We need a self-propelled pallet stretch wrapper: a battery vehicle that drives round a standing pallet and wraps it in film. Our customers are warehouses and small factories with awkward or heavy loads and no room for a fixed machine. Think mid-price, about 300 a year. It has to handle anything from a half pallet (600 x 800 mm) to long goods of about 1.8 x 2.7 m, up to 2 m tall with the pallet. The film must lap over the top edge and start no higher than 100 mm off the floor, so it catches the pallet. It should find the top and count its own laps, with no marks on the floor. Film is the usual hand-loaded roll: 500 mm wide, 76 mm core, up to 250 mm across and 20 kg. The pull should be adjustable up to 100 N.

It works indoors on level but dusty concrete, with joints and lips up to 5 mm. It has to go under 3 m doors and weigh no more than 450 kg without film, because our service van's tail-lift is the limit. People walk around it. I want about 40 m/min, and it must stop when it touches somebody before it squeezes them. The same goes for feet under anything that comes down. One stuck contact must not keep it running.

One operator walks it from pallet to pallet, and can still push it away by hand when the battery is flat. I'd like two hours of actual wrapping per charge, and an overnight recharge from a normal 230 V socket.

# The design

**What the brief fixes**

- Film: the 500 mm web must run from under 100 mm to over 2,000 mm. That takes at least 1.4 m of carriage travel under a 3 m door; I allow 1.7 m, for a broad overlap at the top.
- Lift: the carriage with a 20 kg roll needs about 690 N at the chain (estimate).
- Travel: 400 kg plus film, at an assumed rolling resistance of 0.03, takes 420 x 9.81 x 0.03 = 124 N. Film pull adds 100 N.
- Mast: 100 N of film pull at the top acts 1.72 m above the mast's foot, which is 172 N m.

**1. The load steers the vehicle**

A scanner with a powered steering axle would work, but it adds a motor, an encoder and software that must be safe near people. I use a sprung feeler arm on a free steering head. The pallet pushes the wheel out and a spring turns the head back toward the load.

- The spring post sits 160 mm from the kingpin. Straight ahead, the spring pulls 364 N on a lever of 0.153 m, giving 56 N m. The feeler is 0.286 m ahead of the kingpin, so it presses the load with 195 N.
- Two softer anchor holes serve light loads.
- Rubber buffers stop the head at 45 degrees right and 60 left.
- Two front wheels, 206 mm apart, roll in opposite directions when the head turns, so they scrub little.
- The kingpin is S355, 30 mm with a 14 mm bore for cables, in two 30206 bearings. With half the weight on the front and grip 0.4, the side force is 824 N at 0.262 m, or 216 N m. That is about 85 MPa.

**2. Drive at the rear, batteries ahead of it**

A driven front wheel would put motor and cables on the head that the feeler has to turn. A rear differential transaxle leaves the head light.

- Torque: 1.27 N m x 32 x 0.85 / 2 = 17 N m per wheel, or 276 N in all at the 250 mm tyres against 224 N needed.
- Speed: 3,000 rpm / 32 gives 74 m/min. The controller holds the outer wheel to 45 (70 by service code, only inside a fence).
- Two 12 V, 110 Ah lead batteries sit between the axles. Lithium would save mass that the limit doesn't require, at a higher price.

**3. Laps without floor marks**

The head never straightens on small pallets, so its angle can't count corners. The rear wheels can. Their track is 620 mm, so the outer wheel runs 2 pi x 620 = 3,896 mm further in every lap, whatever the load's shape. A 16-tooth disc gives a pulse each 49 mm, so 79 pulses of lead make a lap.

**4. One fixed mast and a closed chain**

A telescopic mast isn't needed, as the beacon's top is at 2,610 mm. A 2 m lifting screw with 10 mm lead would have to turn at 450 rpm. An 08B-1 chain on 19-tooth sprockets does it at 18.75 rpm and 75 mm/s.

- The worm gear motor is rated 1,500 N at the chain and has a holding brake. A separate fall arrester holds the trolley if the chain fails.
- The mast is 220 x 320 mm, of 3 mm S235, with four ribs. Film pull loads two of the four M12 foot screws with 172 / 0.256 / 2 = 336 N each.
- Eight acetal rollers guide the trolley on eccentric bushes, each adjustable 1 mm either way to suit a welded mast. The weight hangs no more than 0.30 m behind the chain and the pairs stand 315 mm apart, so a pair carries up to 690 x 0.30 / 0.315 = 657 N.

**5. Film pull from a friction brake**

Powered pre-stretch needs another motor and driver, and the brief only asks for adjustable pull. The film wraps a 90 mm rubber roller. At 100 N the brake must hold 100 x 0.045 = 4.5 N m. A knob squeezes a spring onto a lined disc; at friction 0.35 and 29 mm mean radius that takes about 440 N. The disc rubs on a steel ring screwed to the aluminium core, which has to carry off 100 x 0.75 = 75 W. Its temperature under the rubber has to be worked out.

**6. Stopping on touch**

- A polypropylene hoop on two spring strips turns with the head and works two positive-opening switches.
- At 45 m/min the stop takes about 20 mm to switch, 38 mm of delay (50 ms) and 141 mm of braking at 2.0 m/s² (grip 0.4, half the weight on the rear wheels): 199 mm. The band can fold 240 mm before it reaches the head's covers. But braking takes weight off the rear wheels: with the centre of gravity 0.54 m up, 1.96 / (1 + 0.4 x 0.54 / 0.79) = 1.54 m/s² uses all 240 mm. With the carriage up it lies higher (estimate), so the speed must then be cut.
- A safety edge runs round the underside of the carriage. Skirts 12 mm off the floor keep feet from getting in ahead of the rear wheels.
- Two contactors stand in series, and the safety relay reads both back.
- Each drive button on the tiller has two contacts, and the relay stops the drive when they disagree. With a single contact, one that welds would run on until the bumper or the emergency stop is pressed. The buttons take 4 inputs, the emergency stop 2, the bumper switches 4, the brake release 2 and the contactors 2. That makes 14, so the relay has 16.

**Making it at 300 a year**

- Chassis, mast, trolley and carriage: mostly S235, laser-cut and bent or sawn, then welded and powder coated. Threads and running faces are masked.
- Hood, housings, doors and panel: DC01 of 1.5 and 2 mm. Moulding tools would weigh heavily on 300 sets. Thin sheet takes its screws in clinch nuts.
- Tiller and feeler arm: sawn rectangular tube with mitred joints.
- Pins, bushes and shafts: turned. Guide rollers and reel hub: turned acetal.
- Bought: transaxle, lift gear motor, wheels, chain, sprockets, bearings, gas spring, fall arrester, safety edge, batteries, charger and controls.

**Cables**

- Power runs from battery through a 60 A fuse, isolator and both contactors to one driver per motor.
- Tiller and bumper leads go down through the kingpin, so steering only twists them.
- A coiled lead feeds the carriage. Mast leads are tied in notches of the ribs.

**Order of assembly and service**

1. Weld and coat the frames.
2. Fit transaxle, release lever, lap discs and rear wheels.
3. Fit kingpin housing, steering head, spring and feeler.
4. Build the mast with its back open: lift drive through its front window, trolley, cap, chain, arrester line, then the rear cover strip. Bolt it to the deck.
5. Add carriage, rollers and film brake.
6. Fit housings, electrics, doors, panel, batteries and hood.
7. Fit tiller, bumper and head covers.

The chain is tensioned from above the mast cap. The lift drive comes out through the window under the trough cover.

**Check against the brief**

| Target | Verdict |
|---|---|
| 600 x 800 mm to 1.8 x 2.7 m loads | To be tested; corner clearance estimated at 55 mm or more |
| 2 m load, film over the top | Met: film edge reaches 2,272 mm |
| Film starts by 100 mm | Met: 72 mm |
| Finds top, counts laps | To be tested: a photocell on the carriage looks for the top, and lap counts shift with tyre wear |
| Roll 250 mm, 20 kg | Met; 10 mm to the brake release lever, and 5 mm past the carriage's top while loading |
| Pull to 100 N | To be tested; depends on lining friction |
| 40 m/min | Met at the nose with the carriage down: at least 41.9 at the kingpin, with 45 at the outer wheel. To be tested with it up, where the stop needs a lower speed. The middle of the rear axle drops to 32 in the tightest turn |
| Stops on touch | Missed at the body's shoulders, the feeler arm and the rear, which the hoop leaves bare; to be tested at the hoop: 199 of 240 mm at even weight, all 240 as weight shifts forward, and too long with the carriage up until the speed is cut |
| Feet under the carriage | To be tested |
| One stuck contact | Met at the tiller: two contacts in each drive button, and the relay stops the drive when they disagree. A button that jams pressed holds both, and still runs on until the bumper or the emergency stop is pressed; the grip needs an enabling switch as well. Met in the stop circuit: contactors in series, and two positive-opening contacts in each bumper switch. Open at the lift: each limit switch has one contact, so the PLC must also stop it by pulse count |
| 5 mm lips | To be tested: the skirts pass over with 7 mm, but climbing a lip from rest is unproven: 0.316 x 2,060 + 162 = 813 N on hard tyres, against 720 N at peak, calls for softer or larger front wheels |
| Dusty floor | To be tested: dust lowers the assumed grip of 0.4 |
| Walked by one operator | To be tested: holding the head straight takes 56 / 0.76 = 74 N at the grip |
| 3 m door | Met: 2,610 mm |
| 450 kg | To be weighed: 350 kg budgeted, a rough estimate from the parts nearer 400 |
| Two hours' wrapping | To be tested: 43 A x 2 h = 86 of 110 Ah with both motors at rated current and the controls on |
| Overnight charge | To be tested: 86 Ah / 12 A = 7.2 h, or 9.2 h from flat, plus finishing |
| Pushed by hand | To be tested: 124 N plus gear drag, with the brake latched open |
| Mid price | Not costed |

**Weak spots still open**

- The hoop is 580 mm wide and the body 700, so the body's shoulders are not covered. The bumper must cover all 700 mm at every steering angle, with give for the whole stop; its room beside the load and the skirts has to be worked out. The feeler arm and the rear need touch sensing too.
- With the carriage up and a full roll it tips at an estimated 12.5 degrees, so it stays on level floors. A flat battery would leave the carriage up while the machine is pushed away. So the interface board signals to the PLC when the battery falls under 21.6 V, or 1.8 V a cell. If that lasts 5 s, the PLC stops the travel and lowers the carriage. From the top this takes 1,700 / 75 = 23 s, and 18 A x 23 s = 0.12 Ah. The tiller, too, drives only once the carriage is down; only the short creep back off somebody may come first. A pressed emergency stop, an open isolator or a lift fault still leaves the carriage up, so the lift needs a way to lower it by hand.
- 195 N at the feeler can shift a light load, even if the softer anchors help. The buyer has yet to name the lightest load, to match the spring to.
- Past about 21 degrees right the feeler trails the kingpin, so the operator must start with it against the load.

The model below still lacks the wider bumper and the other safeguards called for above. They protect people, so we can't release the machine until they are built in and tested. The doubled drive buttons and the automatic lowering of the carriage protect people too, and must pass their tests before release.

design.py (build123d, millimetres) builds the pieces and their assembly, and ends with product, the parts list, where each made piece names the folder of its shop programs. Its other words: bodies: what moves as one, the first standing still; joins: how the copies of a body hold; joints: a tree, each at 0 in the pose drawn; stops: copies that meet at the end of a range; loops: pins that close a linkage; couples: gears, screws, belts and cables; followers: pushed along until they touch; rolls: how it runs on the floor; springs: their two ends; cables: drawn only; order: each copy with the way it comes from, and how far; show: about six seconds of the product at work; along: threaded on before the wire is fixed; carries: the load of its use; yearly: how many are made in a year; spec: the ratings, loads, sizes and flows of such a product; drives: what moves each axis; tools: tool points with their payload. Part 1 of 5:

FILE: design.py
"""Self-propelled pallet stretch wrapper. The nose points to -y, the robot's left is +x, the load stands at -x."""

import math
from functools import cache

from build123d import *


# ---- stock
SKIN = 1.5  # hood and carriage cover
SHEET = 2  # housings, doors, panel box
PLATE = 6
HEAVY = 8
CLEAR = {3: 3.4, 4: 4.5, 5: 5.5, 6: 6.6, 8: 9, 10: 11, 12: 13.5}  # clearance holes, ISO 273 medium
PITCH = {3: 0.5, 4: 0.7, 5: 0.8, 6: 1, 8: 1.25, 10: 1.5, 12: 1.75, 16: 2}
CLINCH = {3: 4.2, 4: 5.4, 5: 6.4, 6: 8.7}  # holes for self-clinching nuts and standoffs
PRESS = {"steel": 0.03, "aluminium": 0.015, "acetal": 0.08}  # a bearing's seat is so much smaller than its ring
PANEL_HOLE = 22.3  # IEC 60947-5-1 control devices
GROMMET_HOLE, LEAD_HOLE, GLAND_HOLE = 30, 12, 12.2  # for a bundle, for one lead, for an M12 gland
ORANGE, BLACK, ZINC = "#f29100 paint", "#1e2124 paint", "zinc steel"
END_PLAY = 0.5  # of wheels and rollers along their axles
LUG = (30, 40, 25)  # fixing lug: width, height, height of its M6 hole

# ---- body
HALF = 350  # half the width, and the radius of the nose
NOSE_Y = -630  # centre of the nose
SEAM_Y = -430  # between hood and housings
REAR_Y = 170
DECK_Z = 300
UNDER_Z = DECK_Z - HEAVY
RIM_Z = 258
SKIRT_Y, SKIRT_Z, SKIRT_X = -550, 12, 260  # front, lower edge and inner edge of the skirts, which keep feet from the wheels
TAIL_Z = 215  # lower edge of the side behind the wheel
TOP_Z = 700
STEP_X, STEP_Z = 130, 670  # the trough between the housings, and the step in the hood
BEAM_Y, BEAM = -195, (60, 40, 3)  # a channel under the deck, ahead of the mast's foot
CROSS_Y, CROSS_Z = -330, 35  # the cross plate, and its lower edge and the rear plate's
REAR_T = 3
DECK_CABLE, DECK_LEADS = (190, -115), (255, 100)  # the motor's leads and the wheel sensors' go down here

# ---- hood
HOOD_Y = SEAM_Y - 2
HOOD_NOSE_Z = 615
HOOD_CREASE = (-600, 688)
HOOD_SLOPE = (HOOD_CREASE[1] - HOOD_NOSE_Z) / (HOOD_CREASE[0] - NOSE_Y + HALF)
STEP_Y = HOOD_CREASE[0] - (HOOD_CREASE[1] - STEP_Z) / HOOD_SLOPE  # where the step runs out
HANDLE, HANDLE_CUT = (-555, 528), (120, 36)
HOOD_LUG_Y = (-470, -600)

# ---- housings
HOUSING_R = 18  # inside the rear top edge
HOUSING_X = (STEP_X + SHEET, HALF - SHEET - 0.5)
HOUSING_FOOT = 30
HOUSING_SCREWS = [(x, y) for x in (175, 305) for y in (SEAM_Y + 19, REAR_Y - 19)]
DOOR_FLANGE = (320, 660)
HINGE_X, HINGE_Z, HINGE_HOLES = 317, (380, 600), (14, 18)  # pin; heights; holes from the pin and from the middle
HINGE_SCREW_Z = [z + s * HINGE_HOLES[1] for z in HINGE_Z for s in (-1, 1)]
LOCK, LOCK_GRIP = (-393, 520), 20
TROUGH_SCREWS = [(y, STEP_Z + 16) for y in (-390, -190)]
ISOLATOR, ISOLATOR_BASE, ISOLATOR_KNOB = (35, -372), (98, 28), (64, 52, 68)  # the battery switch in the trough: width and height of its base; diameter and height of its knob, and height of its grip
ISOLATOR_FOOT, ISOLATOR_HOLE, ISOLATOR_STUD = 6, 70, (18, 10, 20)  # under its screws; the hole beneath it; its two studs from the middle, thick and long
ISOLATOR_SCREWS = [(x, y) for x in (-38, 38) for y in (-38, 38)]
RATING_PLATE, RATING_Z = (140, 30), 688  # on the mast's front, just above the trough
INLET = (-255, 630)  # on the right rear wall
INLET_CUT, INLET_SCREWS = (27.5, 32), 40  # IEC 60320 C14 with a fuse drawer
CHARGE_FUSE = (200, 650)  # on the left front wall, over the battery's plus pole
DECK_EARTH, DOOR_EARTH = (-240, 90), (-331, 490)
HOUSING_CABLES = [(200, 600), (260, 600)]  # leads to the hood through the front walls
WALL_CABLES = [(y, 345) for y in (-310, -260, -210, -360)]  # through the inner walls: three ways to the mast, and one to the isolator

# ---- travel drive
AXLE_Y, WHEEL_D, WHEEL_W, WHEEL_X = -20, 250, 70, 275  # WHEEL_X: inner face
AXLE_Z = WHEEL_D / 2
ARCH_R = 140
PAD_X, PAD_L, PAD_UP, PAD_DOWN, PAD_BOLTS = 237, 50, 30, 15, 80  # the transaxle's pads
BRACKET_W = 140
TRAVEL_MOTOR, TRAVEL_MOTOR_SIZE = (-105, 15), (108, 165)  # its axis, from the axle
HUB_L = 50
BRAKE_L, RELEASE_CAM, RELEASE_SCREWS = 40, (44, 8), [(-12, 0), (12, 0)]  # the motor's brake, and the cam that lifts it
RELEASE_L, RELEASE_W, RELEASE_RISE, RELEASE_SWING = 330, 20, 35, 12  # its lever passes over the axle and out through the rear plate
RELEASE_X = -15 + TRAVEL_MOTOR_SIZE[1] + BRAKE_L + RELEASE_CAM[1]
RELEASE_NOSE, INTERLOCK_UP = (40, 30), 14  # the lever's nose, ahead of its pivot and above it, and the height of the plunger that it presses
INTERLOCK_W, INTERLOCK_T = 44, 3  # the interlock switch's bracket
LAP_R, LAP_BORE, LAP_T, LAP_TEETH, LAP_GAP = 80, 20.3, 3, 16, (18, 16)  # a toothed disc behind each wheel; its gaps, deep and wide
LAP_SENSOR_R, LAP_LUG, LAP_LUG_X, SENSOR_GAP = 73, (32, 90), 250, 2  # its sensor, behind the axle; the lug's width, height over the axle and inner face

# ---- batteries
BATTERY, BATTERY_X, BATTERY_Y = (175, 330, 220), 155, -605
TRAY_T, TIE_X, TIE_L = 3, 265, 250
BATTERY_TOP = DECK_Z + TRAY_T + BATTERY[2]

# ---- steering head; its own x and y turn with it about the kingpin
KING_Y = -810
STEER = -30
LOCK_RIGHT, LOCK_LEFT = 45, 60
HEAD_Z, HEAD_T = 236, 15  # top of the head plate
CHEEK_X, CHEEK_Z, CHEEK_TOP, CHEEK_R = 40, 80, 205, (20, 40)  # inner face, lower and upper edge of the cheeks, and the radii of their noses
HEAD_COVER_X, HEAD_COVER_Y, HEAD_COVER_SLOT = 72, -117, -185  # the two covers over the tiller's bolts: inside of their walls, rear edge, and end of the tiller's slot
HEAD_COVER_SCREWS, HEAD_COVER_THREAD = [(CHEEK_X + HEAVY / 2, y) for y in (-250, -190)], (4, 10)  # in the cheeks' upper edges; size and depth
CHEEK_CABLE, CHEEK_HOLE = (-135, 114), 16  # the leads of the bumper switches and the tiller's sensor pass here
FRONT_D, FRONT_W, FRONT_HUB, FRONT_X = 215, 70, 50, 78
FRONT_RIM, HUB_CAP_D, HUB_CAP_Z = 170, 56, 59  # the plain disc inside the tyre; its cap, and their face from the hub's inner end
FRONT_AXLE_D, SLEEVE_D = 20, 30
KING_SEAT_Z, KING_SPAN, TAPER_T = 262, 100, 17.25  # two 30206 bearings, back to back
KING_HOUSING, KING_FLANGE = (250, 370), 12  # its flange lies on the deck, out of the spring's way
KING_BOLTS = [(50 * math.cos(math.radians(a)), 50 * math.sin(math.radians(a))) for a in range(0, 360, 60)]
POST_R, POST_ANGLE = 160, 120  # the spring pulls nearly square to this arm from straight ahead to the right lock
SPRING_POST = (POST_R * math.cos(math.radians(POST_ANGLE)), POST_R * math.sin(math.radians(POST_ANGLE)))
POST_D, POST_L, POST_GROOVE = 20, 40, (UNDER_Z - HEAD_Z) / 2  # the spring lies midway between head plate and deck
SPRING_ANCHORS = [(325, -575), (310, -584), (295, -593)]  # in use, and two softer settings for light loads
STOP_SPAN, STOP_R, STOP_Z, STOP_T = (66, 150), (87, 129), 268, 12  # striker and lugs: from and to; their buffers' radii and height
STOP_BUFFER = (40, 40, 23)  # diameter, height, stud
HEAD_BACK = 80  # rear edge of the head plate

# ---- tiller; its own y and z start at the pivot
PIVOT_Y, PIVOT_Z, PIVOT_D, PIVOT_L = -280, 160, 16, 100
PIVOT_SHIM = (24, 17, 1)  # DIN 988
TILLER_NOSE = 22  # ears and cheeks stand so far ahead of the pivot
TILLER_TUBE = (60, 30, 2)
COLUMN_Z = (55, 480)
BAR_ANGLE, BAR_L = 54, 595
TILLER_SWING = 60
TILLER_STOP, TILLER_CRANK, TILLER_ANCHOR, TILLER_SENSOR = (55, 0), (-8, -55), (205, 42), (68, 29)
STOP_D, STOP_BORE, STOP_L, STOP_TUBE, STOP_WALL = 30, 19.6, CHEEK_X, 20, 3.5
GAS_L, GAS_STROKE, GAS_ROD, GAS_TUBE, GAS_BODY = 245, 80, 8, 18, 122  # gas spring 8/18
GAS_PIN, GAS_EYE, GAS_EYE_T, GAS_END, EYE_PLAY = 8, 16, 10, 20, 0.3
GAS_SPACER = (12, 1.5, CHEEK_X - GAS_EYE_T / 2 - END_PLAY)  # tube, wall, length
LOOP_D, LOOP_R, LOOP_OUT, LOOP_BACK, LOOP_TOP, LOOP_H = 16, 35, 165, 112, 14, 130
GRIP_HALF, GRIP_KNEE, GRIP_L = 50, 55, 110  # the head that the loops run into: half its width; from the bar's end to where it narrows, and to its foot
BUTTON_X = 14

# ---- bumper
HOOP_R, HOOP_Y, HOOP_END, HOOP_H, HOOP_T, HOOP_Z = 290, -260, 130, 85, 6, 110
STRIP_Y, STRIP_T, STRIP_H, STRIP_TAB, STRIP_HOLE = -160, 2, 50, 42, (28, 13)
SHELF_T, BUMPER_SWITCH_X, SHELF_X, SHELF_Y, BUMPER_GIVE = 3, 225, 250, -118, 6
SAFETY_SWITCH, PLUNGER_OUT, PLUNGER_TRAVEL = (30, 50, 16), 22, 5.5  # its contacts are forced open after 1.8
SAFETY_HOLES = [(-10, 30), (10, 30)]  # from the plunger's tip

# ---- feeler; the arm's own x runs outward from the point nearest the kingpin
ARM_ANGLE, ARM_OFFSET = 26, 65  # ahead of square; behind the kingpin. So the body clears the corners of any load from 600 x 600 up by 55 or more
ARM_TUBE = (50, 30, 3)
ARM_Z, ARM_RISE, ARM_SLOPE = HEAD_Z + ARM_TUBE[2] - ARM_TUBE[1] / 2, 72, 33
ARM_KNEE, ARM_REACH, ARM_TIP = 410, 785, 40
ARM_ROOT, ARM_START, ARM_SCREWS = 45, 140, (165, 225, 285)  # the head plate's tongue passes over the wheel, and the tube begins beyond it
ARM_CRANK = ARM_KNEE + ARM_RISE / math.tan(math.radians(ARM_SLOPE))
CLAMP_Z, CLAMP_L = ARM_Z + ARM_RISE, 25
BOSS_D, BOSS_Z = 37, (CLAMP_Z - 25, CLAMP_Z + 25)
FEELER_D, FEELER_W, FEELER_Z, FEELER_HUB = 290, 100, 35, 70  # FEELER_Z: underside
ROD_D, ROD_TOP = 20, 392
ROD_CLIP_Z = BOSS_Z[1] + FEELER_Z - 10  # a circlip here keeps the loosened wheel 10 off the floor
ROD_SEAT_Z = FEELER_Z + FEELER_W - 5

# ---- mast
MAST_X, MAST_FRONT, MAST_BACK, MAST_T = 110, -140, 180, 3
MAST_TOP = 2500
MAST_LIP = 66  # inner edge of the rear lips
FOOT_T = 10
FOOT_Z = DECK_Z + FOOT_T
FOOT_BOLTS = [(x, y) for x in (-128, 128) for y in (-100, 118)]
MAST_WINDOW = (92, 330, 640)  # half width, from, to: the lift drive goes in here, under the trough cover
MAST_IN = MAST_X - MAST_T
CAP_T, CAP_FLANGE, CAP_SCREWS = HEAVY, 50, [(y, MAST_TOP - 35) for y in (-90, 30)]
BEACON, BEACON_FOOT = (0, -80), 4
BEACON_SCREWS = [(40 * math.sin(math.radians(a)), 40 * math.cos(math.radians(a))) for a in (0, 120, 240)]
RIB_Z, RIB_FRONT, RIB_ARM, RIB_END = (850, 1250, 1750, 2200), -80, 25, 40  # they hold the walls square for welding and after
RIB_NOTCH = (-14, 66, -105)  # the mast's leads pass here and are tied: from, to, rear edge
STRIP_HALF, STRIP_DEEP, STRIP_WALL, STRIP_LUG_X = 45, 45, 2, 22  # rear cover strip, of cold-formed channel 90 x 45 x 2
SLOT_LIP, SLOT_GAP = (25, 4), 4  # two soft lips shut each slot to this gap
PANEL_Z, PANEL_D = (1280, 1765), 100
PANEL_SCREWS = [(y, z) for y in (-100, 140) for z in (1330, 1715)]
PANEL_CABLE = (-60, 1385)
SCREEN, SCREEN_CUT = (15, 1660), (192, 138)  # 7 inch panel
SCREEN_SCREWS, SCREEN_BAR = (95, 90), (210, 16, 4)  # four screw heads round the screen, and the two bars that they hold behind the face
PANEL_COLUMNS, PANEL_ROWS = (-45, 95), (1510, 1425, 1345)
GAUGE_D = 52
PANEL_NUT_T = 4  # backing nuts

# ---- lift
STROKE, BUFFER_H = 1700, 20  # between the limit switches
LIFT_Y, LIFT_Z = -5, FOOT_Z + 60  # lower sprocket
REDUCER_X, WORM_Z, LIFT_MOTOR_SIZE = -58, 50, (90, 180)
REDUCER_SCREWS = [(REDUCER_X + x, y) for x in (-35, 35) for y in (-40, 40)]
CHAIN_PITCH, CHAIN_ROLLER, CHAIN_LINKS, TEETH = 12.7, 8.51, 336, 19  # 08B-1, ISO 606
CHAIN_R = CHAIN_PITCH / 2 / math.sin(math.pi / TEETH)
CHAIN_C = (CHAIN_LINKS - TEETH) / 2 * CHAIN_PITCH
RUN_Y = LIFT_Y + CHAIN_R  # the run that carries the trolley
JACK_X, JACK_L, JACK_OUT = 45, 160, 28
ARRESTER_X, ARRESTER_Y, ARRESTER_D, ARRESTER_W, LINE_Y = -56, -75, 104, 50, -30  # fall arrester under the cap, and its line
ARRESTER_SCREWS, ARRESTER_ARM_Z, LINE_PIN_Z = [(0, -30), (0, 30)], (480, 560), 495  # at the upper buffer 106 of line stay free above the fork
LINE_FORK, LINE_JAW, LINE_PIN = (18, 75, 7.5), (8, 16), (8, 25, 3.5)  # fork: width, length, shank; jaw: width, depth; pin: diameter, length, cross hole from its end
PULSE_X, PULSE_R, PULSE_T, PULSE_SENSOR_X = 24.4, 55, 3, 44
ROLLER_D, ROLLER_W, ROLLER_PLAY, SPACER_L = 50, 20, 0.3, 20
ECCENTRIC = 1  # each roller's bush sets it so far either way, to suit the mast as welded
TRACK_GAP = 53  # from lip to track bar; the carriage's weight holds the lower rollers on the bars and the upper ones on the lips
TRACK_Y = MAST_BACK - MAST_T - TRACK_GAP
ROLLER_Y = (TRACK_Y + ROLLER_PLAY + ROLLER_D / 2, TRACK_Y + TRACK_GAP - ROLLER_PLAY - ROLLER_D / 2)
SIDE_ROLLER_X = MAST_IN - ROLLER_PLAY - ROLLER_D / 2
TRACK_W, TRACK_TOP = 35, 2445
TROLLEY_X, TROLLEY_Y, TROLLEY_Z, ROLLER_Z = 60, (100, 203), (345, 760), (390, 705)
LIFT = (FOOT_Z + BUFFER_H - TROLLEY_Z[0], MAST_TOP - CAP_T - BUFFER_H - TROLLEY_Z[1])  # between the buffers
TROLLEY_HALF, TROLLEY_CORNER, LEG_SLOPE = 98, 30, (160, 184)  # the legs' ends slope through the slots, and push out what they meet
COMB_Z, KEEPER_SCREWS = LIFT_Z + 11 * CHAIN_PITCH, [(28, -18), (28, 18)]
CAM_Y, CAM_Z = 50, (470, 635)
CAM_HOLE = 11  # passes the head of a chain keeper's screw
SWITCH_T, SWITCH_ROLLER, SWITCH_HINGE = 10.3, (12.9, 17.2), (-11.5, 8.2)  # V3 microswitch: where its roller is touched, and its lever's pin
SWITCH_HOLES, SWITCH_SET = [(-11.1, 5.15), (11.1, -5.15)], 2  # each switch sits in slots, and is set so far either way
LIMIT_Y = CAM_Y + 2 - SWITCH_ROLLER[1]
OVERRUN = 10  # from a switch pressed home to its buffer; the carriage stops in 5
LIMIT_Z = (CAM_Z[0] + LIFT[0] + OVERRUN + SWITCH_ROLLER[0], CAM_Z[1] + LIFT[1] - OVERRUN - SWITCH_ROLLER[0])
LIMIT_SCREWS = [(LIMIT_Y + y, z + way * x) for z, way in zip(LIMIT_Z, (-1, 1)) for x, y in SWITCH_HOLES]
BUFFER_Y = TROLLEY_Y[0] + HEAVY / 2

# ---- film carriage
CARRIAGE_X, CARRIAGE_Y = (-225, 125), (TROLLEY_Y[1], 405)
FLOOR_Z, LID_Z, COVER_Z = 58, 620, 735  # top of the floor plate, underside of the top plate, top of the cover
CARRIAGE_SCREWS = [(x, z) for x in (-25, 25) for z in (400, 560)]
LID_SCREWS = [(x, 242) for x in (-185, -100, 70)]
COVER_LUG_Y = 300
COVER_CABLE, LOOP_CABLE = (-160, 235), (20, 1600)
# The tail swings out at the corners. On loads from 600 x 600 to 2000 x 3000 its beam then meets the load all round the lap, within 710 and 55 degrees of square
PHOTOCELL, PHOTOCELL_AIM, PHOTOCELL_LUG, PHOTOCELL_WINDOW = (-208, 348, 690), 25, (36, 3), 24
JUNCTION, JUNCTION_FEET, EDGE_CABLE = (-145, 300), 60, (-205, 680)
SAFETY_EDGE, EDGE_CORNER = (15, 25), (25, 20)  # all round under the floor plate: width, height; leg and radius of its moulded corners. It switches after 4 and gives 10 more
FLOOR_KNEE, FLOOR_X, FLOOR_SLANT = 160, 317, 30  # from its knee the floor plate slants out under the reel, past the brake's release lever
REEL, FILM_D, FILM_L, FILM_Z, CORE_BORE = (255, 330), 200, 500, 72, 76
REEL_L, REEL_FLANGE = 160, 6
DRAG_D, DRAG_BORE, DRAG_T, DRAG_RIM, DRAG_WEAR = 110, 84, 2, 6, 0.5  # the hub's rim stands on a steel disc
BRAKE, BRAKE_D, BRAKE_CORE, BRAKE_Z = (-25, 290), 90, 70, (FLOOR_Z + 6, 578)
BRAKE_PINS, LINING_T, DISC_T, PIN_L, SEAT_T, BRAKE_SPRING_L, STUD_L = [(-26, 0), (26, 0)], 4, 12, 43, 5, 45, 120
PIN_D, PIN_SPIGOT = 10, 8
RING_T, RING_SKIRT, LINING_BORE = 6, 3, 46  # the lining rubs on this ring, which passes the heat into the core
RING_SCREWS, RING_THREAD, RING_SINK = [(x, y) for x in (-20, 20) for y in (-20, 20)], (4, 12), 10  # they carry the torque into the core: size and depth; their countersinks keep them 0.5 under the face
BRAKE_SLEEVE_L = BRAKE_Z[1] - BRAKE_Z[0] - RING_SKIRT - 3
SEAT_Z = BRAKE_Z[1] + RING_T + LINING_T + DISC_T + PIN_L
IDLERS, IDLER_D, IDLER_GAP = [(x, 375) for x in (25, -75, -195)], 40, 6

# ---- electrics in the housings, as (y, z)
GEAR_X = HOUSING_X[0] + 15
GEAR_PLATE = (-405, 135, 365, 675)
GEAR_SCREWS = [(y, z) for y in (-390, 120) for z in (380, 650)]
RAIL, RAIL_L = (-230, 595), 290
RAIL_SCREWS = [(RAIL[0] + y, RAIL[1]) for y in (-135, 135)]
PLC_Y, RELAY_Y, CONVERTER_Y, TERMINALS_Y = -295, -215, -172, -127
BOARD, BOARD_SIZE, BOARD_HOLES, BOARD_UP = (25, 590), (130, 90), [(x, y) for x in (-60, 60) for y in (-40, 40)], 8
DRIVERS, DRIVER_SCREWS = [(-125, 440), (40, 440)], 130
CONTACTORS, FUSE, GEAR_FEET = [(-310, 440), (-245, 440)], (-365, 440), 80
CHARGER, CHARGER_SCREWS = (-100, 500), [(x, y) for x in (-110, 110) for y in (-45, 45)]


# ======== helpers ========

def outline(corners, plane=Plane.XY):
    """A face through corners (x, y), or (x, y, radius) where they are rounded."""
    with BuildSketch(plane) as face:
        Polygon(*[c[:2] for c in corners], align=None)
        for x, y, radius in [c for c in corners if len(c) == 3]:
            fillet(face.vertices().sort_by_distance((x, y, 0))[0], radius)
    return face.sketch


def oblong(x0, x1, y0, y1, radius=0, plane=Plane.XY):
    return outline([(x, y, radius) if radius else (x, y) for x, y in ((x0, y0), (x1, y0), (x1, y1), (x0, y1))], plane)


def circles(points, d, plane=Plane.XY):
    with BuildSketch(plane) as face:
        with Locations(*points):
            Circle(d / 2)
    return face.sketch


def slots(points, travel, d, angle, plane=Plane.XY):
    """Slots in which a screw can be set so far either way."""
    with BuildSketch(plane) as face:
        with Locations(*points):
            SlotCenterToCenter(2 * travel, d, rotation=angle)
    return face.sketch


def folded(corners, t, r, plane=Plane.XY):
    """The section of a folded sheet. The metal lies left of the corners' way; r is the inside radius, unless a corner has its own."""
    points = [Vector(*c[:2]) for c in corners]
    left = [Vector(a.Y - b.Y, b.X - a.X).normalized() for a, b in zip(points, points[1:])]
    near, far = [corners[0]], [tuple(points[0] + left[0] * t)[:2]]
    for corner, point, a, b in zip(corners[1:], points[1:], left, left[1:]):
        inner = corner[2] if len(corner) == 3 else r
        radii = (inner + t, inner) if a.cross(b).Z > 0 else (inner, inner + t)
        near.append((*corner[:2], radii[0]))
        far.append((*tuple(point + (a + b) * (t / (1 + a.dot(b))))[:2], radii[1]))
    return outline([*near, corners[-1], tuple(points[-1] + left[-1] * t)[:2], *far[::-1]], plane)


def cut(sketch, depth):
    """Cuts a sketch out of the piece in hand, so far to each side of its plane."""
    extrude(sketch, amount=depth, both=True, mode=Mode.SUBTRACT)


def turn(profile):
    """Adds a body of revolution about z, from (radius, z)."""
    revolve(outline(profile, Plane.XZ), Axis.Z)


def ring(outer, bore, z0, z1, edge=0.3):
    """The profile of a ring with broken edges."""
    a, b = bore / 2, outer / 2
    return [(a + edge, z0), (b - edge, z0), (b, z0 + edge), (b, z1 - edge), (b - edge, z1), (a + edge, z1), (a, z1 - edge), (a, z0 + edge)]


def tap(z, way, d, depth, at=(0, 0)):
    """A blind tapped hole along z: the thread at its major diameter, and the core drilled three pitches deeper."""
    core, deep = (d - PITCH[d]) / 2, depth + 3 * PITCH[d]
    profile = [(0, z), (d / 2, z), (d / 2, z + way * depth), (core, z + way * depth), (core, z + way * deep), (0, z + way * (deep + 0.6 * core))]
    revolve(outline(profile, Plane(at, x_dir=X, z_dir=-Y)), Axis(at, Z), mode=Mode.SUBTRACT)


def tray(length, width, height, t):
    """A box folded from one sheet, its floor on z = 0, with relieved corners."""
    x, y, edge = length / 2, width / 2, 2 * t
    with BuildPart() as box:
        extrude(folded([(-x, height), (-x, 0), (x, 0), (x, height)], t, t, Plane.XZ), amount=y - edge - t, both=True)
        extrude(folded([(-y, height), (-y, 0), (y, 0), (y, height)], t, t, Plane.YZ), amount=x - edge - t, both=True)
        for s in (-1, 1):  # the walls reach on into the corners
            extrude(oblong(s * x, s * (x - t), -y, y, plane=Plane.XY.offset(edge + t)), amount=height - edge - t, dir=(0, 0, 1))
            extrude(oblong(t + 0.4 - x, x - t - 0.4, s * y, s * (y - t), plane=Plane.XY.offset(edge + t)), amount=height - edge - t, dir=(0, 0, 1))
    return box.part


def tube(section, length, start=0, end=0):
    """Rectangular tube along z from 0, its ends bevelled about x by these angles."""
    w, h, wall = section
    a, b = math.tan(math.radians(start)) * h, math.tan(math.radians(end)) * h
    with BuildPart() as length_of_tube:
        with BuildSketch(Plane.XY.offset(-h)):
            RectangleRounded(w, h, 2 * wall)
            RectangleRounded(w - 2 * wall, h - 2 * wall, wall, mode=Mode.SUBTRACT)
        extrude(amount=length + 2 * h)
        extrude(outline([(-h, -a), (h, a), (h, length + b), (-h, length - b)], Plane.YZ), amount=w, both=True, mode=Mode.INTERSECT)
    return length_of_tube.part


def other_hand(piece):
    with BuildPart() as mirrored:
        mirror(piece, Plane.YZ)
    return mirrored.part


def across(x):
    return Plane.YZ.offset(x)


def along(y):
    return Plane.XZ.offset(-y)


def level(z):
    return Plane.XY.offset(z)


def shifted(points, by):
    return [(x + by[0], y + by[1]) for x, y in points]


def polar(r, angle):
    return r * math.cos(math.radians(angle)), r * math.sin(math.radians(angle))


def both_sides(points):
    return [(s * x, y) for s in (1, -1) for x, y in points]


X, Y, Z = Vector(1, 0, 0), Vector(0, 1, 0), Vector(0, 0, 1)
BASE = (Align.CENTER, Align.CENTER, Align.MIN)
HANG = (Align.CENTER, Align.CENTER, Align.MAX)


# ======== chassis ========

def plan(inset, rear):
    """The round nose with its straight sides, seen from above."""
    with BuildSketch() as face:
        with Locations((0, NOSE_Y)):
            Circle(HALF - inset)
        add(oblong(-HALF, HALF, NOSE_Y, 0), mode=Mode.SUBTRACT)
        add(oblong(inset - HALF, HALF - inset, NOSE_Y, rear))
    return face.sketch


@cache
def make_deck():
    with BuildPart() as deck:
        extrude(plan(0, REAR_Y), amount=HEAVY)
        cut(circles([(0, KING_Y)], 80.5), HEAVY)
        cut(circles(shifted(KING_BOLTS, (0, KING_Y)), 8), HEAVY)  # tapped
        cut(circles(FOOT_BOLTS, CLEAR[12]), HEAVY)
        cut(circles([DECK_CABLE, DECK_LEADS], GROMMET_HOLE), HEAVY)
        cut(oblong(-108, 20, LIFT_Y - 60, LIFT_Y + 60, 15), HEAVY)  # way to the screws of the lift reducer
        for x in (-BATTERY_X, BATTERY_X):
            cut(oblong(x - 60, x + 60, BATTERY_Y - 135, BATTERY_Y + 135, 40), HEAVY)  # under the battery trays
        cut(circles([(0, BUFFER_Y)], CLEAR[12]), HEAVY)  # for the buffer's stud
        cut(circles([DECK_EARTH], 5), HEAVY)  # tapped
        cut(circles([*SPRING_ANCHORS, *both_sides([(TIE_X, BATTERY_Y)])], 8), HEAVY)  # tapped
        cut(circles(both_sides(HOUSING_SCREWS), 6), HEAVY)  # tapped
    return deck.part


@cache
def make_rim():
    with BuildPart() as rim:
        extrude(plan(0, SKIRT_Y), amount=UNDER_Z - RIM_Z)
        cut(plan(PLATE, SKIRT_Y), UNDER_Z)
    return rim.part


@cache
def make_left_side_plate():
    with BuildPart() as plate:
        extrude(folded([(SKIRT_X, SKIRT_Y), (HALF, SKIRT_Y), (HALF, REAR_Y)], PLATE, 8, level(SKIRT_Z)), amount=UNDER_Z - SKIRT_Z)
        cut(circles([(AXLE_Y, AXLE_Z)], 2 * ARCH_R, across(HALF)), PLATE)
        cut(outline([(AXLE_Y - ARCH_R, 0), (REAR_Y, 0), (REAR_Y, TAIL_Z), (AXLE_Y, TAIL_Z), (AXLE_Y - ARCH_R, AXLE_Z)], across(HALF)), PLATE)
    return plate.part


@cache
def make_right_side_plate():
    return other_hand(make_left_side_plate())


@cache
def make_deck_beam():
    width, height, wall = BEAM
    with BuildPart() as beam:  # its legs are welded to the deck
        extrude(oblong(-width / 2, width / 2, 0, height, plane=Plane.YZ), amount=HALF - PLATE, both=True)
        cut(oblong(wall - width / 2, width / 2 - wall, wall, height, plane=Plane.YZ), HALF)
    return beam.part


@cache
def make_rear_plate():
    swing, axis_z = math.radians(RELEASE_SWING), AXLE_Z + TRAVEL_MOTOR[1]
    high = (RELEASE_RISE + RELEASE_W) / math.cos(swing) + (REAR_Y - AXLE_Y - TRAVEL_MOTOR[0]) * math.tan(swing)
    with BuildPart() as plate:
        extrude(oblong(7 - WHEEL_X, WHEEL_X - 7, CROSS_Z, UNDER_Z, plane=Plane.XZ), amount=REAR_T)
        cut(oblong(RELEASE_X - 2, RELEASE_X + PLATE + 2, axis_z + RELEASE_RISE, axis_z + high, 1.5, Plane.XZ), REAR_T)  # the slot's ends stop the release lever
    return plate.part


@cache
def make_release_lever():
    ahead, up = RELEASE_NOSE
    with BuildPart() as lever:
        with BuildSketch():
            Circle(RELEASE_W)
            add(outline([(-ahead, 0, 5), (0, -RELEASE_W / 2), (0, RELEASE_W / 2), (10 - ahead, up, 2), (-ahead, up, 2)]))  # the nose
            add(folded([(0, -12), (75, RELEASE_RISE), (RELEASE_L - RELEASE_W / 2, RELEASE_RISE)], RELEASE_W, 30))
            add(circles([(RELEASE_L - RELEASE_W / 2, RELEASE_RISE + RELEASE_W / 2)], RELEASE_W))
        extrude(amount=PLATE)
        cut(circles(RELEASE_SCREWS, CLEAR[5]), PLATE)
    return lever.part


# Lifted, the lever presses this plunger in by 4.5 of its 5.5; the contacts open half way up, before the cam latches
INTERLOCK = (AXLE_Y + TRAVEL_MOTOR[0] - RELEASE_NOSE[0] - 0.05, AXLE_Z + TRAVEL_MOTOR[1] + INTERLOCK_UP)  # the plunger's tip
INTERLOCK_SCREWS = [(INTERLOCK[0] - y, INTERLOCK[1] + x) for x, y in SAFETY_HOLES]


@cache
def make_interlock_bracket():
    (y, low), half, top = INTERLOCK_SCREWS[0], INTERLOCK_W / 2, UNDER_Z - BEAM[1]
    with BuildPart() as bracket:  # it hangs under the deck beam
        extrude(outline([(y - half, low - 10, 6), (y + half, low - 10, 6), (y + half, top), (y - half, top)], Plane.YZ), amount=INTERLOCK_T)
        cut(slots(INTERLOCK_SCREWS, SWITCH_SET, CLEAR[4], 0, Plane.YZ), INTERLOCK_T)
    return bracket.part


@cache
def make_lap_disc():
    deep, wide = LAP_GAP
    with BuildPart() as disc:  # the wheel's nut clamps it between the hub and the shaft's shoulder
        with BuildSketch():
            Circle(LAP_R)
            with PolarLocations(LAP_R, LAP_TEETH):
                Rectangle(2 * deep, wide, mode=Mode.SUBTRACT)
            Circle(LAP_BORE / 2, mode=Mode.SUBTRACT)
        extrude(amount=LAP_T)
    return disc.part


@cache
def make_lap_sensor_lug():
    (width, top), leg = LAP_LUG, BRACKET_W / 2
    near, far = LAP_SENSOR_R - width / 2, LAP_SENSOR_R + width / 2
    with BuildPart() as lug:  # it lies on the axle bracket's rear leg
        extrude(outline([(near, -width / 2, 8), (far, -width / 2, 8), (far, top, 8), (leg, top), (leg, PAD_UP), (near, width / 2)], Plane.YZ), amount=PLATE / 2, both=True)
        cut(circles([(LAP_SENSOR_R, 0)], 12, Plane.YZ), PLATE)  # tapped M12 x 1
    return lug.part


@cache
def make_cross_plate():
    with BuildPart() as plate:
        extrude(oblong(PLATE - HALF, HALF - PLATE, CROSS_Z, UNDER_Z, plane=Plane.XZ), amount=PLATE / 2, both=True)
        cut(oblong(-SKIRT_X, SKIRT_X, CROSS_Z + 50, UNDER_Z - 80, 40, Plane.XZ), PLATE)  # way to the motor brushes
    return plate.part


@cache
def make_axle_bracket():
    y, high = BRACKET_W / 2, UNDER_Z - AXLE_Z - PAD_UP
    with BuildPart() as bracket:
        extrude(folded([(-y, high), (-y, 0), (y, 0), (y, high)], HEAVY, 10, Plane.YZ), amount=PAD_L / 2, both=True)
        cut(circles([(0, -PAD_BOLTS / 2), (0, PAD_BOLTS / 2)], CLEAR[10]), HEAVY)
    return bracket.part


@cache
def make_battery_tray():
    with BuildPart() as battery_tray:
        add(tray(BATTERY[0] + 2 * TRAY_T + 1, BATTERY[1] + 2 * TRAY_T + 1, 30, TRAY_T))
    return battery_tray.part


@cache
def make_fixing_lug():
    width, height, hole = LUG
    with BuildPart() as lug:
        extrude(outline([(-width / 2, 0), (width / 2, 0), (width / 2, height, 8), (-width / 2, height, 8)]), amount=-PLATE)
        cut(circles([(0, hole)], 6), PLATE)  # tapped
    return lug.part


@cache
def make_battery_bar():
    with BuildPart() as bar:  # angle 30 x 30 x 3
        extrude(outline([(0, 0), (30, 0), (30, 3), (3, 3), (3, 30), (0, 30)], Plane.YZ), amount=TIE_X + 20, both=True)
        cut(circles(both_sides([(TIE_X, 18)]), CLEAR[8]), 3)
    return bar.part


# ======== hood ========

HOOD_NOSE = (NOSE_Y - HALF, HOOD_NOSE_Z)
HOOD_LINE = [(HOOD_Y, TOP_Z), HOOD_CREASE, (HOOD_NOSE[0] - 10, HOOD_NOSE_Z - 10 * HOOD_SLOPE)]  # the top, seen from the side


@cache
def make_hood_wall():
    with BuildPart() as wall:
        extrude(plan(0, HOOD_Y), amount=TOP_Z)
        cut(plan(SKIN, HOOD_Y), TOP_Z)
        extrude(outline([(HOOD_LINE[-1][0], DECK_Z), (HOOD_Y, DECK_Z), *shifted(HOOD_LINE, (0, -SKIN - 0.05))], Plane.YZ), amount=HALF, both=True, mode=Mode.INTERSECT)
        cut(oblong(HANDLE[0] - HANDLE_CUT[0] / 2, HANDLE[0] + HANDLE_CUT[0] / 2, HANDLE[1] - HANDLE_CUT[1] / 2, HANDLE[1] + HANDLE_CUT[1] / 2, 3, Plane.YZ), HALF)
        cut(circles([(y, DECK_Z + LUG[2]) for y in HOOD_LUG_Y], CLEAR[6], Plane.YZ), HALF)
    return wall.part


@cache
def make_hood_top():
    slope = Plane((0, NOSE_Y, HOOD_NOSE_Z + HALF * HOOD_SLOPE), x_dir=X, z_dir=(0, -HOOD_SLOPE, 1))
    with BuildPart() as top:
        extrude(folded(HOOD_LINE, SKIN, 2, Plane.YZ), amount=HALF, both=True)
        cut(oblong(-STEP_X - SKIN, STEP_X + SKIN, STEP_Y - 4, 0), 2 * TOP_Z)  # the step is lanced out of it
        extrude(folded([(HOOD_Y, STEP_Z), (STEP_Y, STEP_Z), (STEP_Y - 20, STEP_Z - 20 * HOOD_SLOPE)], SKIN, 2, Plane.YZ), amount=STEP_X, both=True)
        with BuildSketch(slope):
            add(oblong(-HALF, HALF, -2 * HALF, 0))
            Ellipse(HALF, HALF * math.hypot(1, HOOD_SLOPE), mode=Mode.SUBTRACT)
        extrude(amount=2 * SKIN, both=True, mode=Mode.SUBTRACT)
    return top.part


@cache
def make_step_cheek():
    with BuildPart() as cheek:
        extrude(outline([(HOOD_Y, STEP_Z - 15), (HOOD_Y, TOP_Z), HOOD_CREASE, (STEP_Y, STEP_Z), (STEP_Y, STEP_Z - 15)], Plane.YZ), amount=SKIN / 2, both=True)
    return cheek.part


# ======== housings ========

HOUSING_SIDE = [(SEAM_Y, DECK_Z), (REAR_Y, DECK_Z), (REAR_Y, TOP_Z, HOUSING_R + SHEET), (SEAM_Y, TOP_Z, 2 * SHEET)]


def housing_shell(side):
    x0, x1 = HOUSING_X
    way = [(REAR_Y - HOUSING_FOOT, DECK_Z), (REAR_Y, DECK_Z), (REAR_Y, TOP_Z, HOUSING_R), (SEAM_Y, TOP_Z), (SEAM_Y, DECK_Z), (SEAM_Y + HOUSING_FOOT, DECK_Z)]
    with BuildPart() as shell:
        extrude(folded(way, SHEET, SHEET, across(side * x0)), amount=x1 - x0, dir=side * X)
        cut(circles([(side * x, y) for x, y in HOUSING_SCREWS], CLEAR[6], level(DECK_Z)), SHEET)
        cut(oblong(side * (HINGE_X - 1), side * HALF, DOOR_FLANGE[0] - 2, DOOR_FLANGE[1] + 2, plane=along(REAR_Y)), SHEET)  # the door's flange lies here
        cut(circles([(side * (HINGE_X - HINGE_HOLES[0]), z) for z in HINGE_SCREW_Z], CLINCH[4], along(REAR_Y)), SHEET)
        cut(oblong(side * (HALF - LOCK_GRIP), side * (HALF - LOCK_GRIP - 5), LOCK[1] - 40, LOCK[1] + 40, 2, along(SEAM_Y)), SHEET)  # the lock's cam goes in here
        cut(circles([(side * x, z) for x, z in HOUSING_CABLES], GROMMET_HOLE, along(SEAM_Y)), SHEET)
        if side > 0:
            cut(circles(shifted(both_sides([(GEAR_FEET / 2, 0)]), CHARGE_FUSE), CLINCH[4], along(SEAM_Y)), SHEET)
        else:
            cut(oblong(INLET[0] - INLET_CUT[0] / 2, INLET[0] + INLET_CUT[0] / 2, INLET[1] - INLET_CUT[1] / 2, INLET[1] + INLET_CUT[1] / 2, 1, along(REAR_Y)), SHEET)
            cut(circles(shifted(both_sides([(INLET_SCREWS / 2, 0)]), INLET), CLEAR[3], along(REAR_Y)), SHEET)
    return shell.part


@cache
def make_left_housing():
    return housing_shell(1)


@cache
def make_right_housing():
    return housing_shell(-1)


@cache
def make_inner_wall():
    with BuildPart() as wall:
        extrude(outline(HOUSING_SIDE, Plane.YZ), amount=SHEET / 2, both=True)
        cut(oblong(-122, 140, DECK_Z - 10, DECK_Z + 32, 6, Plane.YZ), SHEET)  # over the mast's foot
        cut(circles(WALL_CABLES, GROMMET_HOLE, Plane.YZ), SHEET)
        cut(circles([*TROUGH_SCREWS, *GEAR_SCREWS, *shifted(CHARGER_SCREWS, CHARGER)], CLINCH[5], Plane.YZ), SHEET)
    return wall.part


@cache
def make_left_door():
    edge = REAR_Y - 2 * SHEET
    with BuildPart() as door:
        extrude(outline([(SEAM_Y, DECK_Z + 2, 2), (edge, DECK_Z + 2), (edge, TOP_Z, HOUSING_R), (SEAM_Y, TOP_Z, 2)], across(HALF)), amount=SHEET, dir=-X)
        extrude(folded([(HALF, edge - 10), (HALF, REAR_Y), (HINGE_X + 1, REAR_Y)], SHEET, SHEET, level(DOOR_FLANGE[0])), amount=DOOR_FLANGE[1] - DOOR_FLANGE[0])
        cut(circles([(HINGE_X + HINGE_HOLES[0], z) for z in HINGE_SCREW_Z], CLINCH[4], along(REAR_Y)), SHEET)
        with BuildSketch(across(HALF)):  # double-D hole of a 19 mm cam lock
            with Locations(LOCK):
                Circle(9.6)
                Rectangle(20, 16.2, mode=Mode.INTERSECT)
        extrude(amount=-SHEET, mode=Mode.SUBTRACT)
    return door.part


@cache
def make_right_door():
    with BuildPart() as door:
        mirror(make_left_door(), Plane.YZ)
        cut(circles([DOOR_EARTH], 5, along(REAR_Y)), SHEET)  # for a clinch stud
    return door.part


@cache
def make_trough_cover():
    with BuildPart() as cover:
        extrude(folded([(-STEP_X, TOP_Z - 4), (-STEP_X, STEP_Z - SHEET), (STEP_X, STEP_Z - SHEET), (STEP_X, TOP_Z - 4)], SHEET, SHEET, along(SEAM_Y)), amount=MAST_FRONT - 2 - SEAM_Y, dir=Y)
        cut(circles(TROUGH_SCREWS, CLEAR[5], Plane.YZ), HALF)
        cut(circles([ISOLATOR], ISOLATOR_HOLE, level(STEP_Z)), SHEET)
        cut(circles(shifted(ISOLATOR_SCREWS, ISOLATOR), CLINCH[5], level(STEP_Z)), SHEET)
    return cover.part


@cache
def make_rating_plate():
    width, height = RATING_PLATE
    with BuildPart() as plate:
        extrude(oblong(-width / 2, width / 2, -height / 2, height / 2, 3), amount=SKIN)
    return plate.part


FEET = [(y + s * DRIVER_SCREWS / 2, z) for y, z in DRIVERS for s in (-1, 1)] + [(y, z + s * GEAR_FEET / 2) for y, z in (*CONTACTORS, FUSE) for s in (-1, 1)]


@cache
def make_gear_plate():
    with BuildPart() as plate:
        extrude(oblong(*GEAR_PLATE, 6), amount=-SHEET)
        cut(circles(GEAR_SCREWS, CLEAR[5]), SHEET)
        cut(circles([*FEET, *RAIL_SCREWS], CLINCH[4]), SHEET)
        cut(circles(shifted(BOARD_HOLES, BOARD), CLINCH[3]), SHEET)
    return plate.part


@cache
def make_gear_spacer():
    with BuildPart() as spacer:
        turn(ring(12, CLEAR[5], 0, GEAR_X - HOUSING_X[0]))
    return spacer.part


@cache
def make_interface_board():
    length, width = BOARD_SIZE
    with BuildPart() as board:
        extrude(oblong(-length / 2, length / 2, -width / 2, width / 2), amount=1.6)
        cut(circles(BOARD_HOLES, 3.2), 2)
    return board.part


# ======== steering ========

def on_arm(a, beside=0):
    """A point of the head, so far along the feeler arm."""
    p = Vector(a, -ARM_OFFSET - beside).rotate(Axis.Z, 180 + ARM_ANGLE)
    return p.X, p.Y


def on_pivot(point):
    return PIVOT_Y + point[0], PIVOT_Z + point[1]


@cache
def make_kingpin_housing():
    (z0, z1), top = KING_HOUSING, DECK_Z + KING_FLANGE
    low, high = KING_SEAT_Z + TAPER_T, KING_SEAT_Z + KING_SPAN - TAPER_T  # shoulders of the outer rings
    seat = (62 - PRESS["steel"]) / 2
    with BuildPart() as housing:
        turn([(32, z0), (39, z0), (40, z0 + 1), (40, DECK_Z), (59, DECK_Z), (60, DECK_Z + 1), (60, top - 1), (59, top), (40, top), (40, z1 - 1), (39, z1),
              (32, z1), (seat, z1 - 1), (seat, high), (27, high), (27, low), (seat, low), (seat, z0 + 1)])  # seats 62 N7
        cut(circles(KING_BOLTS, CLEAR[8], level(DECK_Z)), KING_FLANGE)
    return housing.part


KING_NUT_Z = KING_SEAT_Z + KING_SPAN
KING_THREAD_Z, KING_CLIP_Z = KING_NUT_Z + 14, KING_HOUSING[1] + 14 + END_PLAY
KING_TOP = KING_CLIP_Z + 5


@cache
def make_kingpin():
    z0, seat = HEAD_Z - HEAD_T - 8, KING_NUT_Z - 1
    with BuildPart() as pin:
        turn([(8, z0), (14, z0), (15, z0 + 1), (15, HEAD_Z), (24, HEAD_Z), (25, HEAD_Z + 1), (25, HEAD_Z + 7), (24, HEAD_Z + 8), (20, HEAD_Z + 8), (20, KING_SEAT_Z - 1), (19, KING_SEAT_Z),
              (15.01, KING_SEAT_Z), (15.01, KING_SEAT_Z + 18), (14.99, KING_SEAT_Z + 19), (14.99, seat - 0.5), (14.5, seat),  # lower seat 30 m6; the upper is g6, so that the nut can set its cone
              (11.3, seat), (11.3, seat + 3), (12.5, seat + 3), (12.5, KING_THREAD_Z - 1.2), (11.3, KING_THREAD_Z),  # thread M25 x 1.5
              (10, KING_THREAD_Z), (10, KING_CLIP_Z), (9.5, KING_CLIP_Z), (9.5, KING_CLIP_Z + 1.3), (10, KING_CLIP_Z + 1.3), (10, KING_TOP - 0.5), (9.5, KING_TOP),  # neck through the cap, DIN 471 groove
              (8, KING_TOP), (7, KING_TOP - 1), (7, z0 + 1)])  # hollow for the tiller's lead
    return pin.part


@cache
def make_dust_cap():
    with BuildPart() as cap:
        turn([(27, -7), (30, -7), (30.85, -6), (30.85, 0), (35, 0), (35, 12), (33, 14), (10.3, 14), (10.3, 10), (27, 10)])
    return cap.part


@cache
def make_head_plate():
    x, tongue = CHEEK_X + HEAVY + 8, ARM_TUBE[0] / 2 - 2 * ARM_TUBE[2] - 0.5
    tail = [(*tuple(Vector(POST_R + 22, side).rotate(Axis.Z, POST_ANGLE))[:2], 15) for side in (-22, 22)]
    with BuildPart() as plate:
        extrude(outline([(-x, -STOP_SPAN[1], 8), (x, -STOP_SPAN[1], 8), (x, HEAD_BACK, 8), (0, HEAD_BACK, 20), *tail,
                         (*on_arm(ARM_ROOT, tongue), 10), (*on_arm(ARM_SCREWS[-1] + 20, tongue), 5),
                         (*on_arm(ARM_SCREWS[-1] + 20, -tongue), 5), (*on_arm(ARM_ROOT, -tongue), 6), (-x, -20, 20)]), amount=-HEAD_T)
        cut(circles([(0, 0)], 30.4), HEAD_T)
        cut(circles([SPRING_POST], 8), HEAD_T)  # tapped
        cut(circles([on_arm(a) for a in ARM_SCREWS], 10), HEAD_T)  # tapped
    return plate.part


@cache
def make_striker():
    near, far = STOP_SPAN
    top = STOP_Z + STOP_BUFFER[0] / 2
    with BuildPart() as striker:
        extrude(outline([(-far, HEAD_Z), (-near, HEAD_Z), (-near, top, 8), (-far, top, 8)], Plane.YZ), amount=STOP_T / 2, both=True)
    return striker.part


@cache
def make_stop_lug():
    near, far = STOP_SPAN
    low = STOP_Z - STOP_BUFFER[0] / 2
    with BuildPart() as lug:
        extrude(outline([(-far, low, 8), (-near, low, 8), (-near, UNDER_Z), (-far, UNDER_Z)], Plane.YZ), amount=STOP_T / 2, both=True)
        cut(circles([(-r, STOP_Z) for r in STOP_R], CLEAR[8], Plane.YZ), STOP_T)
    return lug.part


STRIP_SCREWS = [(STRIP_Y - STRIP_HOLE[0], HOOP_Z + s * STRIP_HOLE[1]) for s in (-1, 1)]
HOOP_SCREWS = [(STRIP_Y + STRIP_HOLE[0], HOOP_Z + s * STRIP_HOLE[1]) for s in (-1, 1)]
CHEEK_NOSE = PIVOT_Y - TILLER_NOSE

@cache
def make_head_cheek():
    top, step = HEAD_Z - HEAD_T, HEAD_COVER_Y + 2
    with BuildPart() as cheek:
        extrude(outline([(CHEEK_NOSE, CHEEK_Z, CHEEK_R[0]), (-45, CHEEK_Z), (-30, CHEEK_Z - 10), (30, CHEEK_Z - 10, 25), (70, top), (step + 20, top), (step, CHEEK_TOP),
                         (CHEEK_NOSE, CHEEK_TOP, CHEEK_R[1])], Plane.YZ), amount=HEAVY / 2, both=True)
        cut(circles([(0, FRONT_D / 2)], SLEEVE_D + 0.4, Plane.YZ), HEAVY)
        cut(circles([on_pivot((0, 0))], PIVOT_D + 0.2, Plane.YZ), HEAVY)
        cut(circles([on_pivot(TILLER_STOP)], 12.4, Plane.YZ), HEAVY)
        cut(circles([on_pivot(TILLER_ANCHOR)], GAS_PIN + 0.4, Plane.YZ), HEAVY)
        cut(circles([on_pivot(TILLER_CRANK)], GAS_PIN + 2, Plane.YZ), HEAVY)  # way for the crank pin
        cut(circles([on_pivot(TILLER_SENSOR)], 12, Plane.YZ), HEAVY)  # tapped M12 x 1
        cut(circles(STRIP_SCREWS, 6, Plane.YZ), HEAVY)  # tapped
        cut(circles([CHEEK_CABLE], CHEEK_HOLE, Plane.YZ), HEAVY)
        for _, y in HEAD_COVER_SCREWS:
            tap(CHEEK_TOP, -1, *HEAD_COVER_THREAD, (0, y))
    return cheek.part


@cache
def make_left_cover_band():
    way = [(CHEEK_NOSE, CHEEK_Z + CHEEK_R[0]), (CHEEK_NOSE, CHEEK_TOP), (HEAD_COVER_Y, CHEEK_TOP)]
    with BuildPart() as band:  # it lies on the cheek's edge, and meets its fellow behind the tiller
        extrude(folded(way, SKIN, CHEEK_R[1], across(CHEEK_X)), amount=HEAD_COVER_X - CHEEK_X, dir=X)
        extrude(oblong(END_PLAY, CHEEK_X, HEAD_COVER_SLOT, HEAD_COVER_Y, plane=level(CHEEK_TOP)), amount=SKIN)
        cut(circles(HEAD_COVER_SCREWS, CLEAR[4], level(CHEEK_TOP)), SKIN)
    return band.part


@cache
def make_right_cover_band():
    return other_hand(make_left_cover_band())


@cache
def make_left_cover_wall():
    nose, top, (y, z) = CHEEK_NOSE - SKIN, CHEEK_TOP + SKIN, (STRIP_Y - STRIP_T - 4, HOOP_Z + STRIP_H / 2 + 5)
    with BuildPart() as wall:  # notched for the bumper's strip and shelf
        extrude(outline([(nose, CHEEK_Z, CHEEK_R[0]), (y, CHEEK_Z, 5), (y, z, 3), (HEAD_COVER_Y, z, 5), (HEAD_COVER_Y, top), (nose, top, CHEEK_R[1] + SKIN)], across(HEAD_COVER_X)), amount=SKIN, dir=X)
    return wall.part


@cache
def make_right_cover_wall():
    with BuildPart() as wall:
        mirror(make_left_cover_wall(), Plane.YZ)
        cut(circles([on_pivot(TILLER_SENSOR)], 14, across(-HEAD_COVER_X)), SKIN)  # the tiller's sensor stands through it
    return wall.part


@cache
def make_axle_sleeve():
    with BuildPart() as sleeve:
        turn(ring(SLEEVE_D, FRONT_AXLE_D, -FRONT_X, FRONT_X, 0.5))
    return sleeve.part


def clipped_pin(d, length, grooves, root, width):
    """A ground pin along z with pairs of clip grooves, whose inner flanks lie at +-grooves."""
    r, end = d / 2 - 0.02, length / 2
    half = [corner for z in grooves for corner in ((r, z), (root / 2, z), (root / 2, z + width), (r, z + width))] + [(r, end - 1), (r - 1, end), (0, end)]
    with BuildPart() as pin:
        turn([(x, -z) for x, z in half[::-1]] + half)
    return pin.part


FRONT_CLIP, TOP_CLIP = FRONT_X + FRONT_HUB + END_PLAY, 9.2


@cache
def make_front_axle():
    return clipped_pin(FRONT_AXLE_D, 2 * FRONT_CLIP + 9.6, [FRONT_CLIP], 19, 1.3)  # DIN 471 grooves


@cache
def make_spring_post():
    r, z = POST_D / 2, POST_GROOVE
    with BuildPart() as post:
        turn([(4.25, 0), (r - 0.5, 0), (r, 0.5), (r, z - 3), (r - 2, z - 3), (r - 2, z + 3), (r, z + 3), (r, POST_L - 0.5), (r - 0.5, POST_L), (4.25, POST_L)])
    return post.part


@cache
def make_stop_sleeve():
    with BuildPart() as sleeve:
        extrude(circles([(0, 0)], STOP_D), amount=STOP_L)
        cut(circles([(0, 0)], STOP_BORE), STOP_L)  # stretched over its tube
    return sleeve.part


@cache
def make_stop_tube():
    with BuildPart() as spacer:  # the stop's screw clamps the cheeks on it
        extrude(circles([(0, 0)], STOP_TUBE), amount=CHEEK_X, both=True)
        cut(circles([(0, 0)], STOP_TUBE - 2 * STOP_WALL), CHEEK_X)
    return spacer.part


def coil(outer, wire, length):
    with BuildPart() as spring:
        Cylinder(outer / 2, length, align=BASE)
        Cylinder(outer / 2 - wire, length, align=BASE, mode=Mode.SUBTRACT)
    return spring.part


# The steering spring has a close-wound body of 180 and two hooks, 1.75 N/mm and 70 N of initial tension. It turns the head with 21 N m at the right lock,
# 34 at 30 degrees and 56 straight ahead, which is 195 N on the feeler. On the softest anchor it is still 13 stretched at the lock, and gives 13 N m.
STEERING_WIRE, STEERING_COILS, STEERING_HOOK, STEERING_TENSION = 5, 35, 42, 70
# The brake's gives 13 to 115 N of film pull. Outside diameter, wire, active coils, free length (inside the hooks)
STEERING_SPRING, BRAKE_SPRING = (52, STEERING_WIRE, STEERING_COILS, (STEERING_COILS + 1) * STEERING_WIRE + 2 * STEERING_HOOK), (32, 4, 6, 62)
HEAD = Location((0, KING_Y, 0), (0, 0, STEER))
STEERING_PULL = ((HEAD * Pos(*SPRING_POST, HEAD_Z + POST_GROOVE)).position, Vector(*SPRING_ANCHORS[0], UNDER_Z - POST_GROOVE))


@cache
def make_steering_spring():  # drawn between the posts; its hooks reach round their grooves, 38 further in all
    return coil(*STEERING_SPRING[:2], round((STEERING_PULL[1] - STEERING_PULL[0]).length - POST_D - 2, 1))


# ======== tiller ========

@cache
def make_tiller_ear():
    edge = STOP_D / 2
    horn = [tuple(Vector(y, z).rotate(Axis.Z, -TILLER_SWING))[:2] for y, z in ((70, -edge - 27), (70, -edge), (27, -edge))]  # meets the stop when the tiller is down
    with BuildPart() as ear:
        extrude(outline([(22, 115, 5), (-TILLER_NOSE, 115, 5), (-TILLER_NOSE, -64, 20), (*horn[0], 5), (*horn[1], 3), (*horn[2], 5), (33, -8, 20), (27, edge, 5), (80, edge, 3), (80, 44, 8), (22, 62, 10)], Plane.YZ), amount=HEAVY / 2, both=True)
        cut(circles([(0, 0)], 18, Plane.YZ), HEAVY)  # reamed for the bush
        cut(circles([TILLER_CRANK], GAS_PIN, Plane.YZ), HEAVY)  # reamed in line with the other ear's, after welding
    return ear.part


CRANK_GROOVE = (7, 0.95)  # DIN 6799: root and width
CRANK_CLIPS = (GAS_EYE_T / 2 + EYE_PLAY, TILLER_TUBE[0] / 2 - END_PLAY - CRANK_GROOVE[1])  # the inner pair guides the gas spring's eye, the outer pair keeps the pin between the ears


@cache
def make_crank_pin():
    return clipped_pin(GAS_PIN, TILLER_TUBE[0] + 2 * HEAVY, CRANK_CLIPS, *CRANK_GROOVE)


@cache
def make_anchor_spacer():
    return coil(*GAS_SPACER)


@cache
def make_tiller_column():
    return tube(TILLER_TUBE, COLUMN_Z[1] - COLUMN_Z[0], end=-BAR_ANGLE / 2)


CAP_LEG, CAP_SCREW_Z, TAPPING_CORE = 15, BAR_L - 8, 2.8  # the button cap laps over the head, and takes two ST3.5 screws


@cache
def make_tiller_bar():
    with BuildPart() as bar:
        add(tube(TILLER_TUBE, BAR_L, start=BAR_ANGLE / 2))
        cut(circles([(0, CAP_SCREW_Z)], TAPPING_CORE, Plane.XZ), TILLER_TUBE[1])
    return bar.part


LOOP_WAY = [(TILLER_TUBE[0] / 2, 0, 0), (LOOP_OUT, 0, 0), (LOOP_BACK, 0, -LOOP_H), (TILLER_TUBE[0] / 2, 0, -LOOP_H)]


@cache
def make_grip_loop():
    with BuildPart() as loop:
        with BuildLine() as way:
            FilletPolyline(*LOOP_WAY, radius=LOOP_R)
        with BuildSketch(Plane(LOOP_WAY[0], z_dir=X)):
            Circle(LOOP_D / 2)
            Circle(LOOP_D / 2 - 2, mode=Mode.SUBTRACT)
        sweep(path=way.wire())
    return loop.part


GRIP_EDGE = [(TILLER_TUBE[0] / 2 + 2, BAR_L - GRIP_L), (GRIP_HALF, BAR_L - GRIP_KNEE), (GRIP_HALF, BAR_L)]


@cache
def make_grip_face():
    foot, knee, top = GRIP_EDGE
    half = [foot, (*knee, 2 * SKIN), top]
    with BuildPart() as face:
        extrude(outline(half + [(-x, *rest) for x, *rest in half[::-1]], Plane.XZ), amount=SKIN / 2, both=True)
        cut(circles([(0, CAP_SCREW_Z)], 4, Plane.XZ), SKIN)
    return face.part


@cache
def make_grip_side():
    with BuildPart() as side:
        extrude(folded(GRIP_EDGE, SKIN, SKIN, Plane.XZ), amount=TILLER_TUBE[1] / 2, both=True)
        cut(circles([(0, BAR_L - LOOP_TOP)], LOOP_D + 0.4, across(GRIP_HALF)), SKIN)
    return side.part


@cache
def make_button_cap():
    y, top = TILLER_TUBE[1] / 2 + 2 * SKIN, BAR_L + 2 * SKIN
    with BuildPart() as cap:
        extrude(folded([(y, BAR_L - CAP_LEG), (y, top), (-y, top), (-y, BAR_L - CAP_LEG)], SKIN, SKIN, Plane.YZ), amount=GRIP_HALF, both=True)
        cut(circles(both_sides([(BUTTON_X, 0)]), 16.2, level(top)), SKIN)
        cut(circles([(0, CAP_SCREW_Z)], 4, Plane.XZ), y)
    return cap.part


# ======== bumper ========

@cache
def make_bumper_band():
    r = HOOP_R
    with BuildPart() as band:
        with BuildSketch():
            with Locations((0, HOOP_Y)):
                Circle(r)
                Circle(r - HOOP_T, mode=Mode.SUBTRACT)
            add(oblong(-r, r, HOOP_Y, HOOP_END), mode=Mode.SUBTRACT)
            for s in (-1, 1):
                add(oblong(s * r, s * (r - HOOP_T), HOOP_Y, HOOP_END))
        extrude(amount=HOOP_H / 2, both=True)
        cut(circles(shifted(HOOP_SCREWS, (0, -HOOP_Z)), CLEAR[6], Plane.YZ), r)
    return band.part
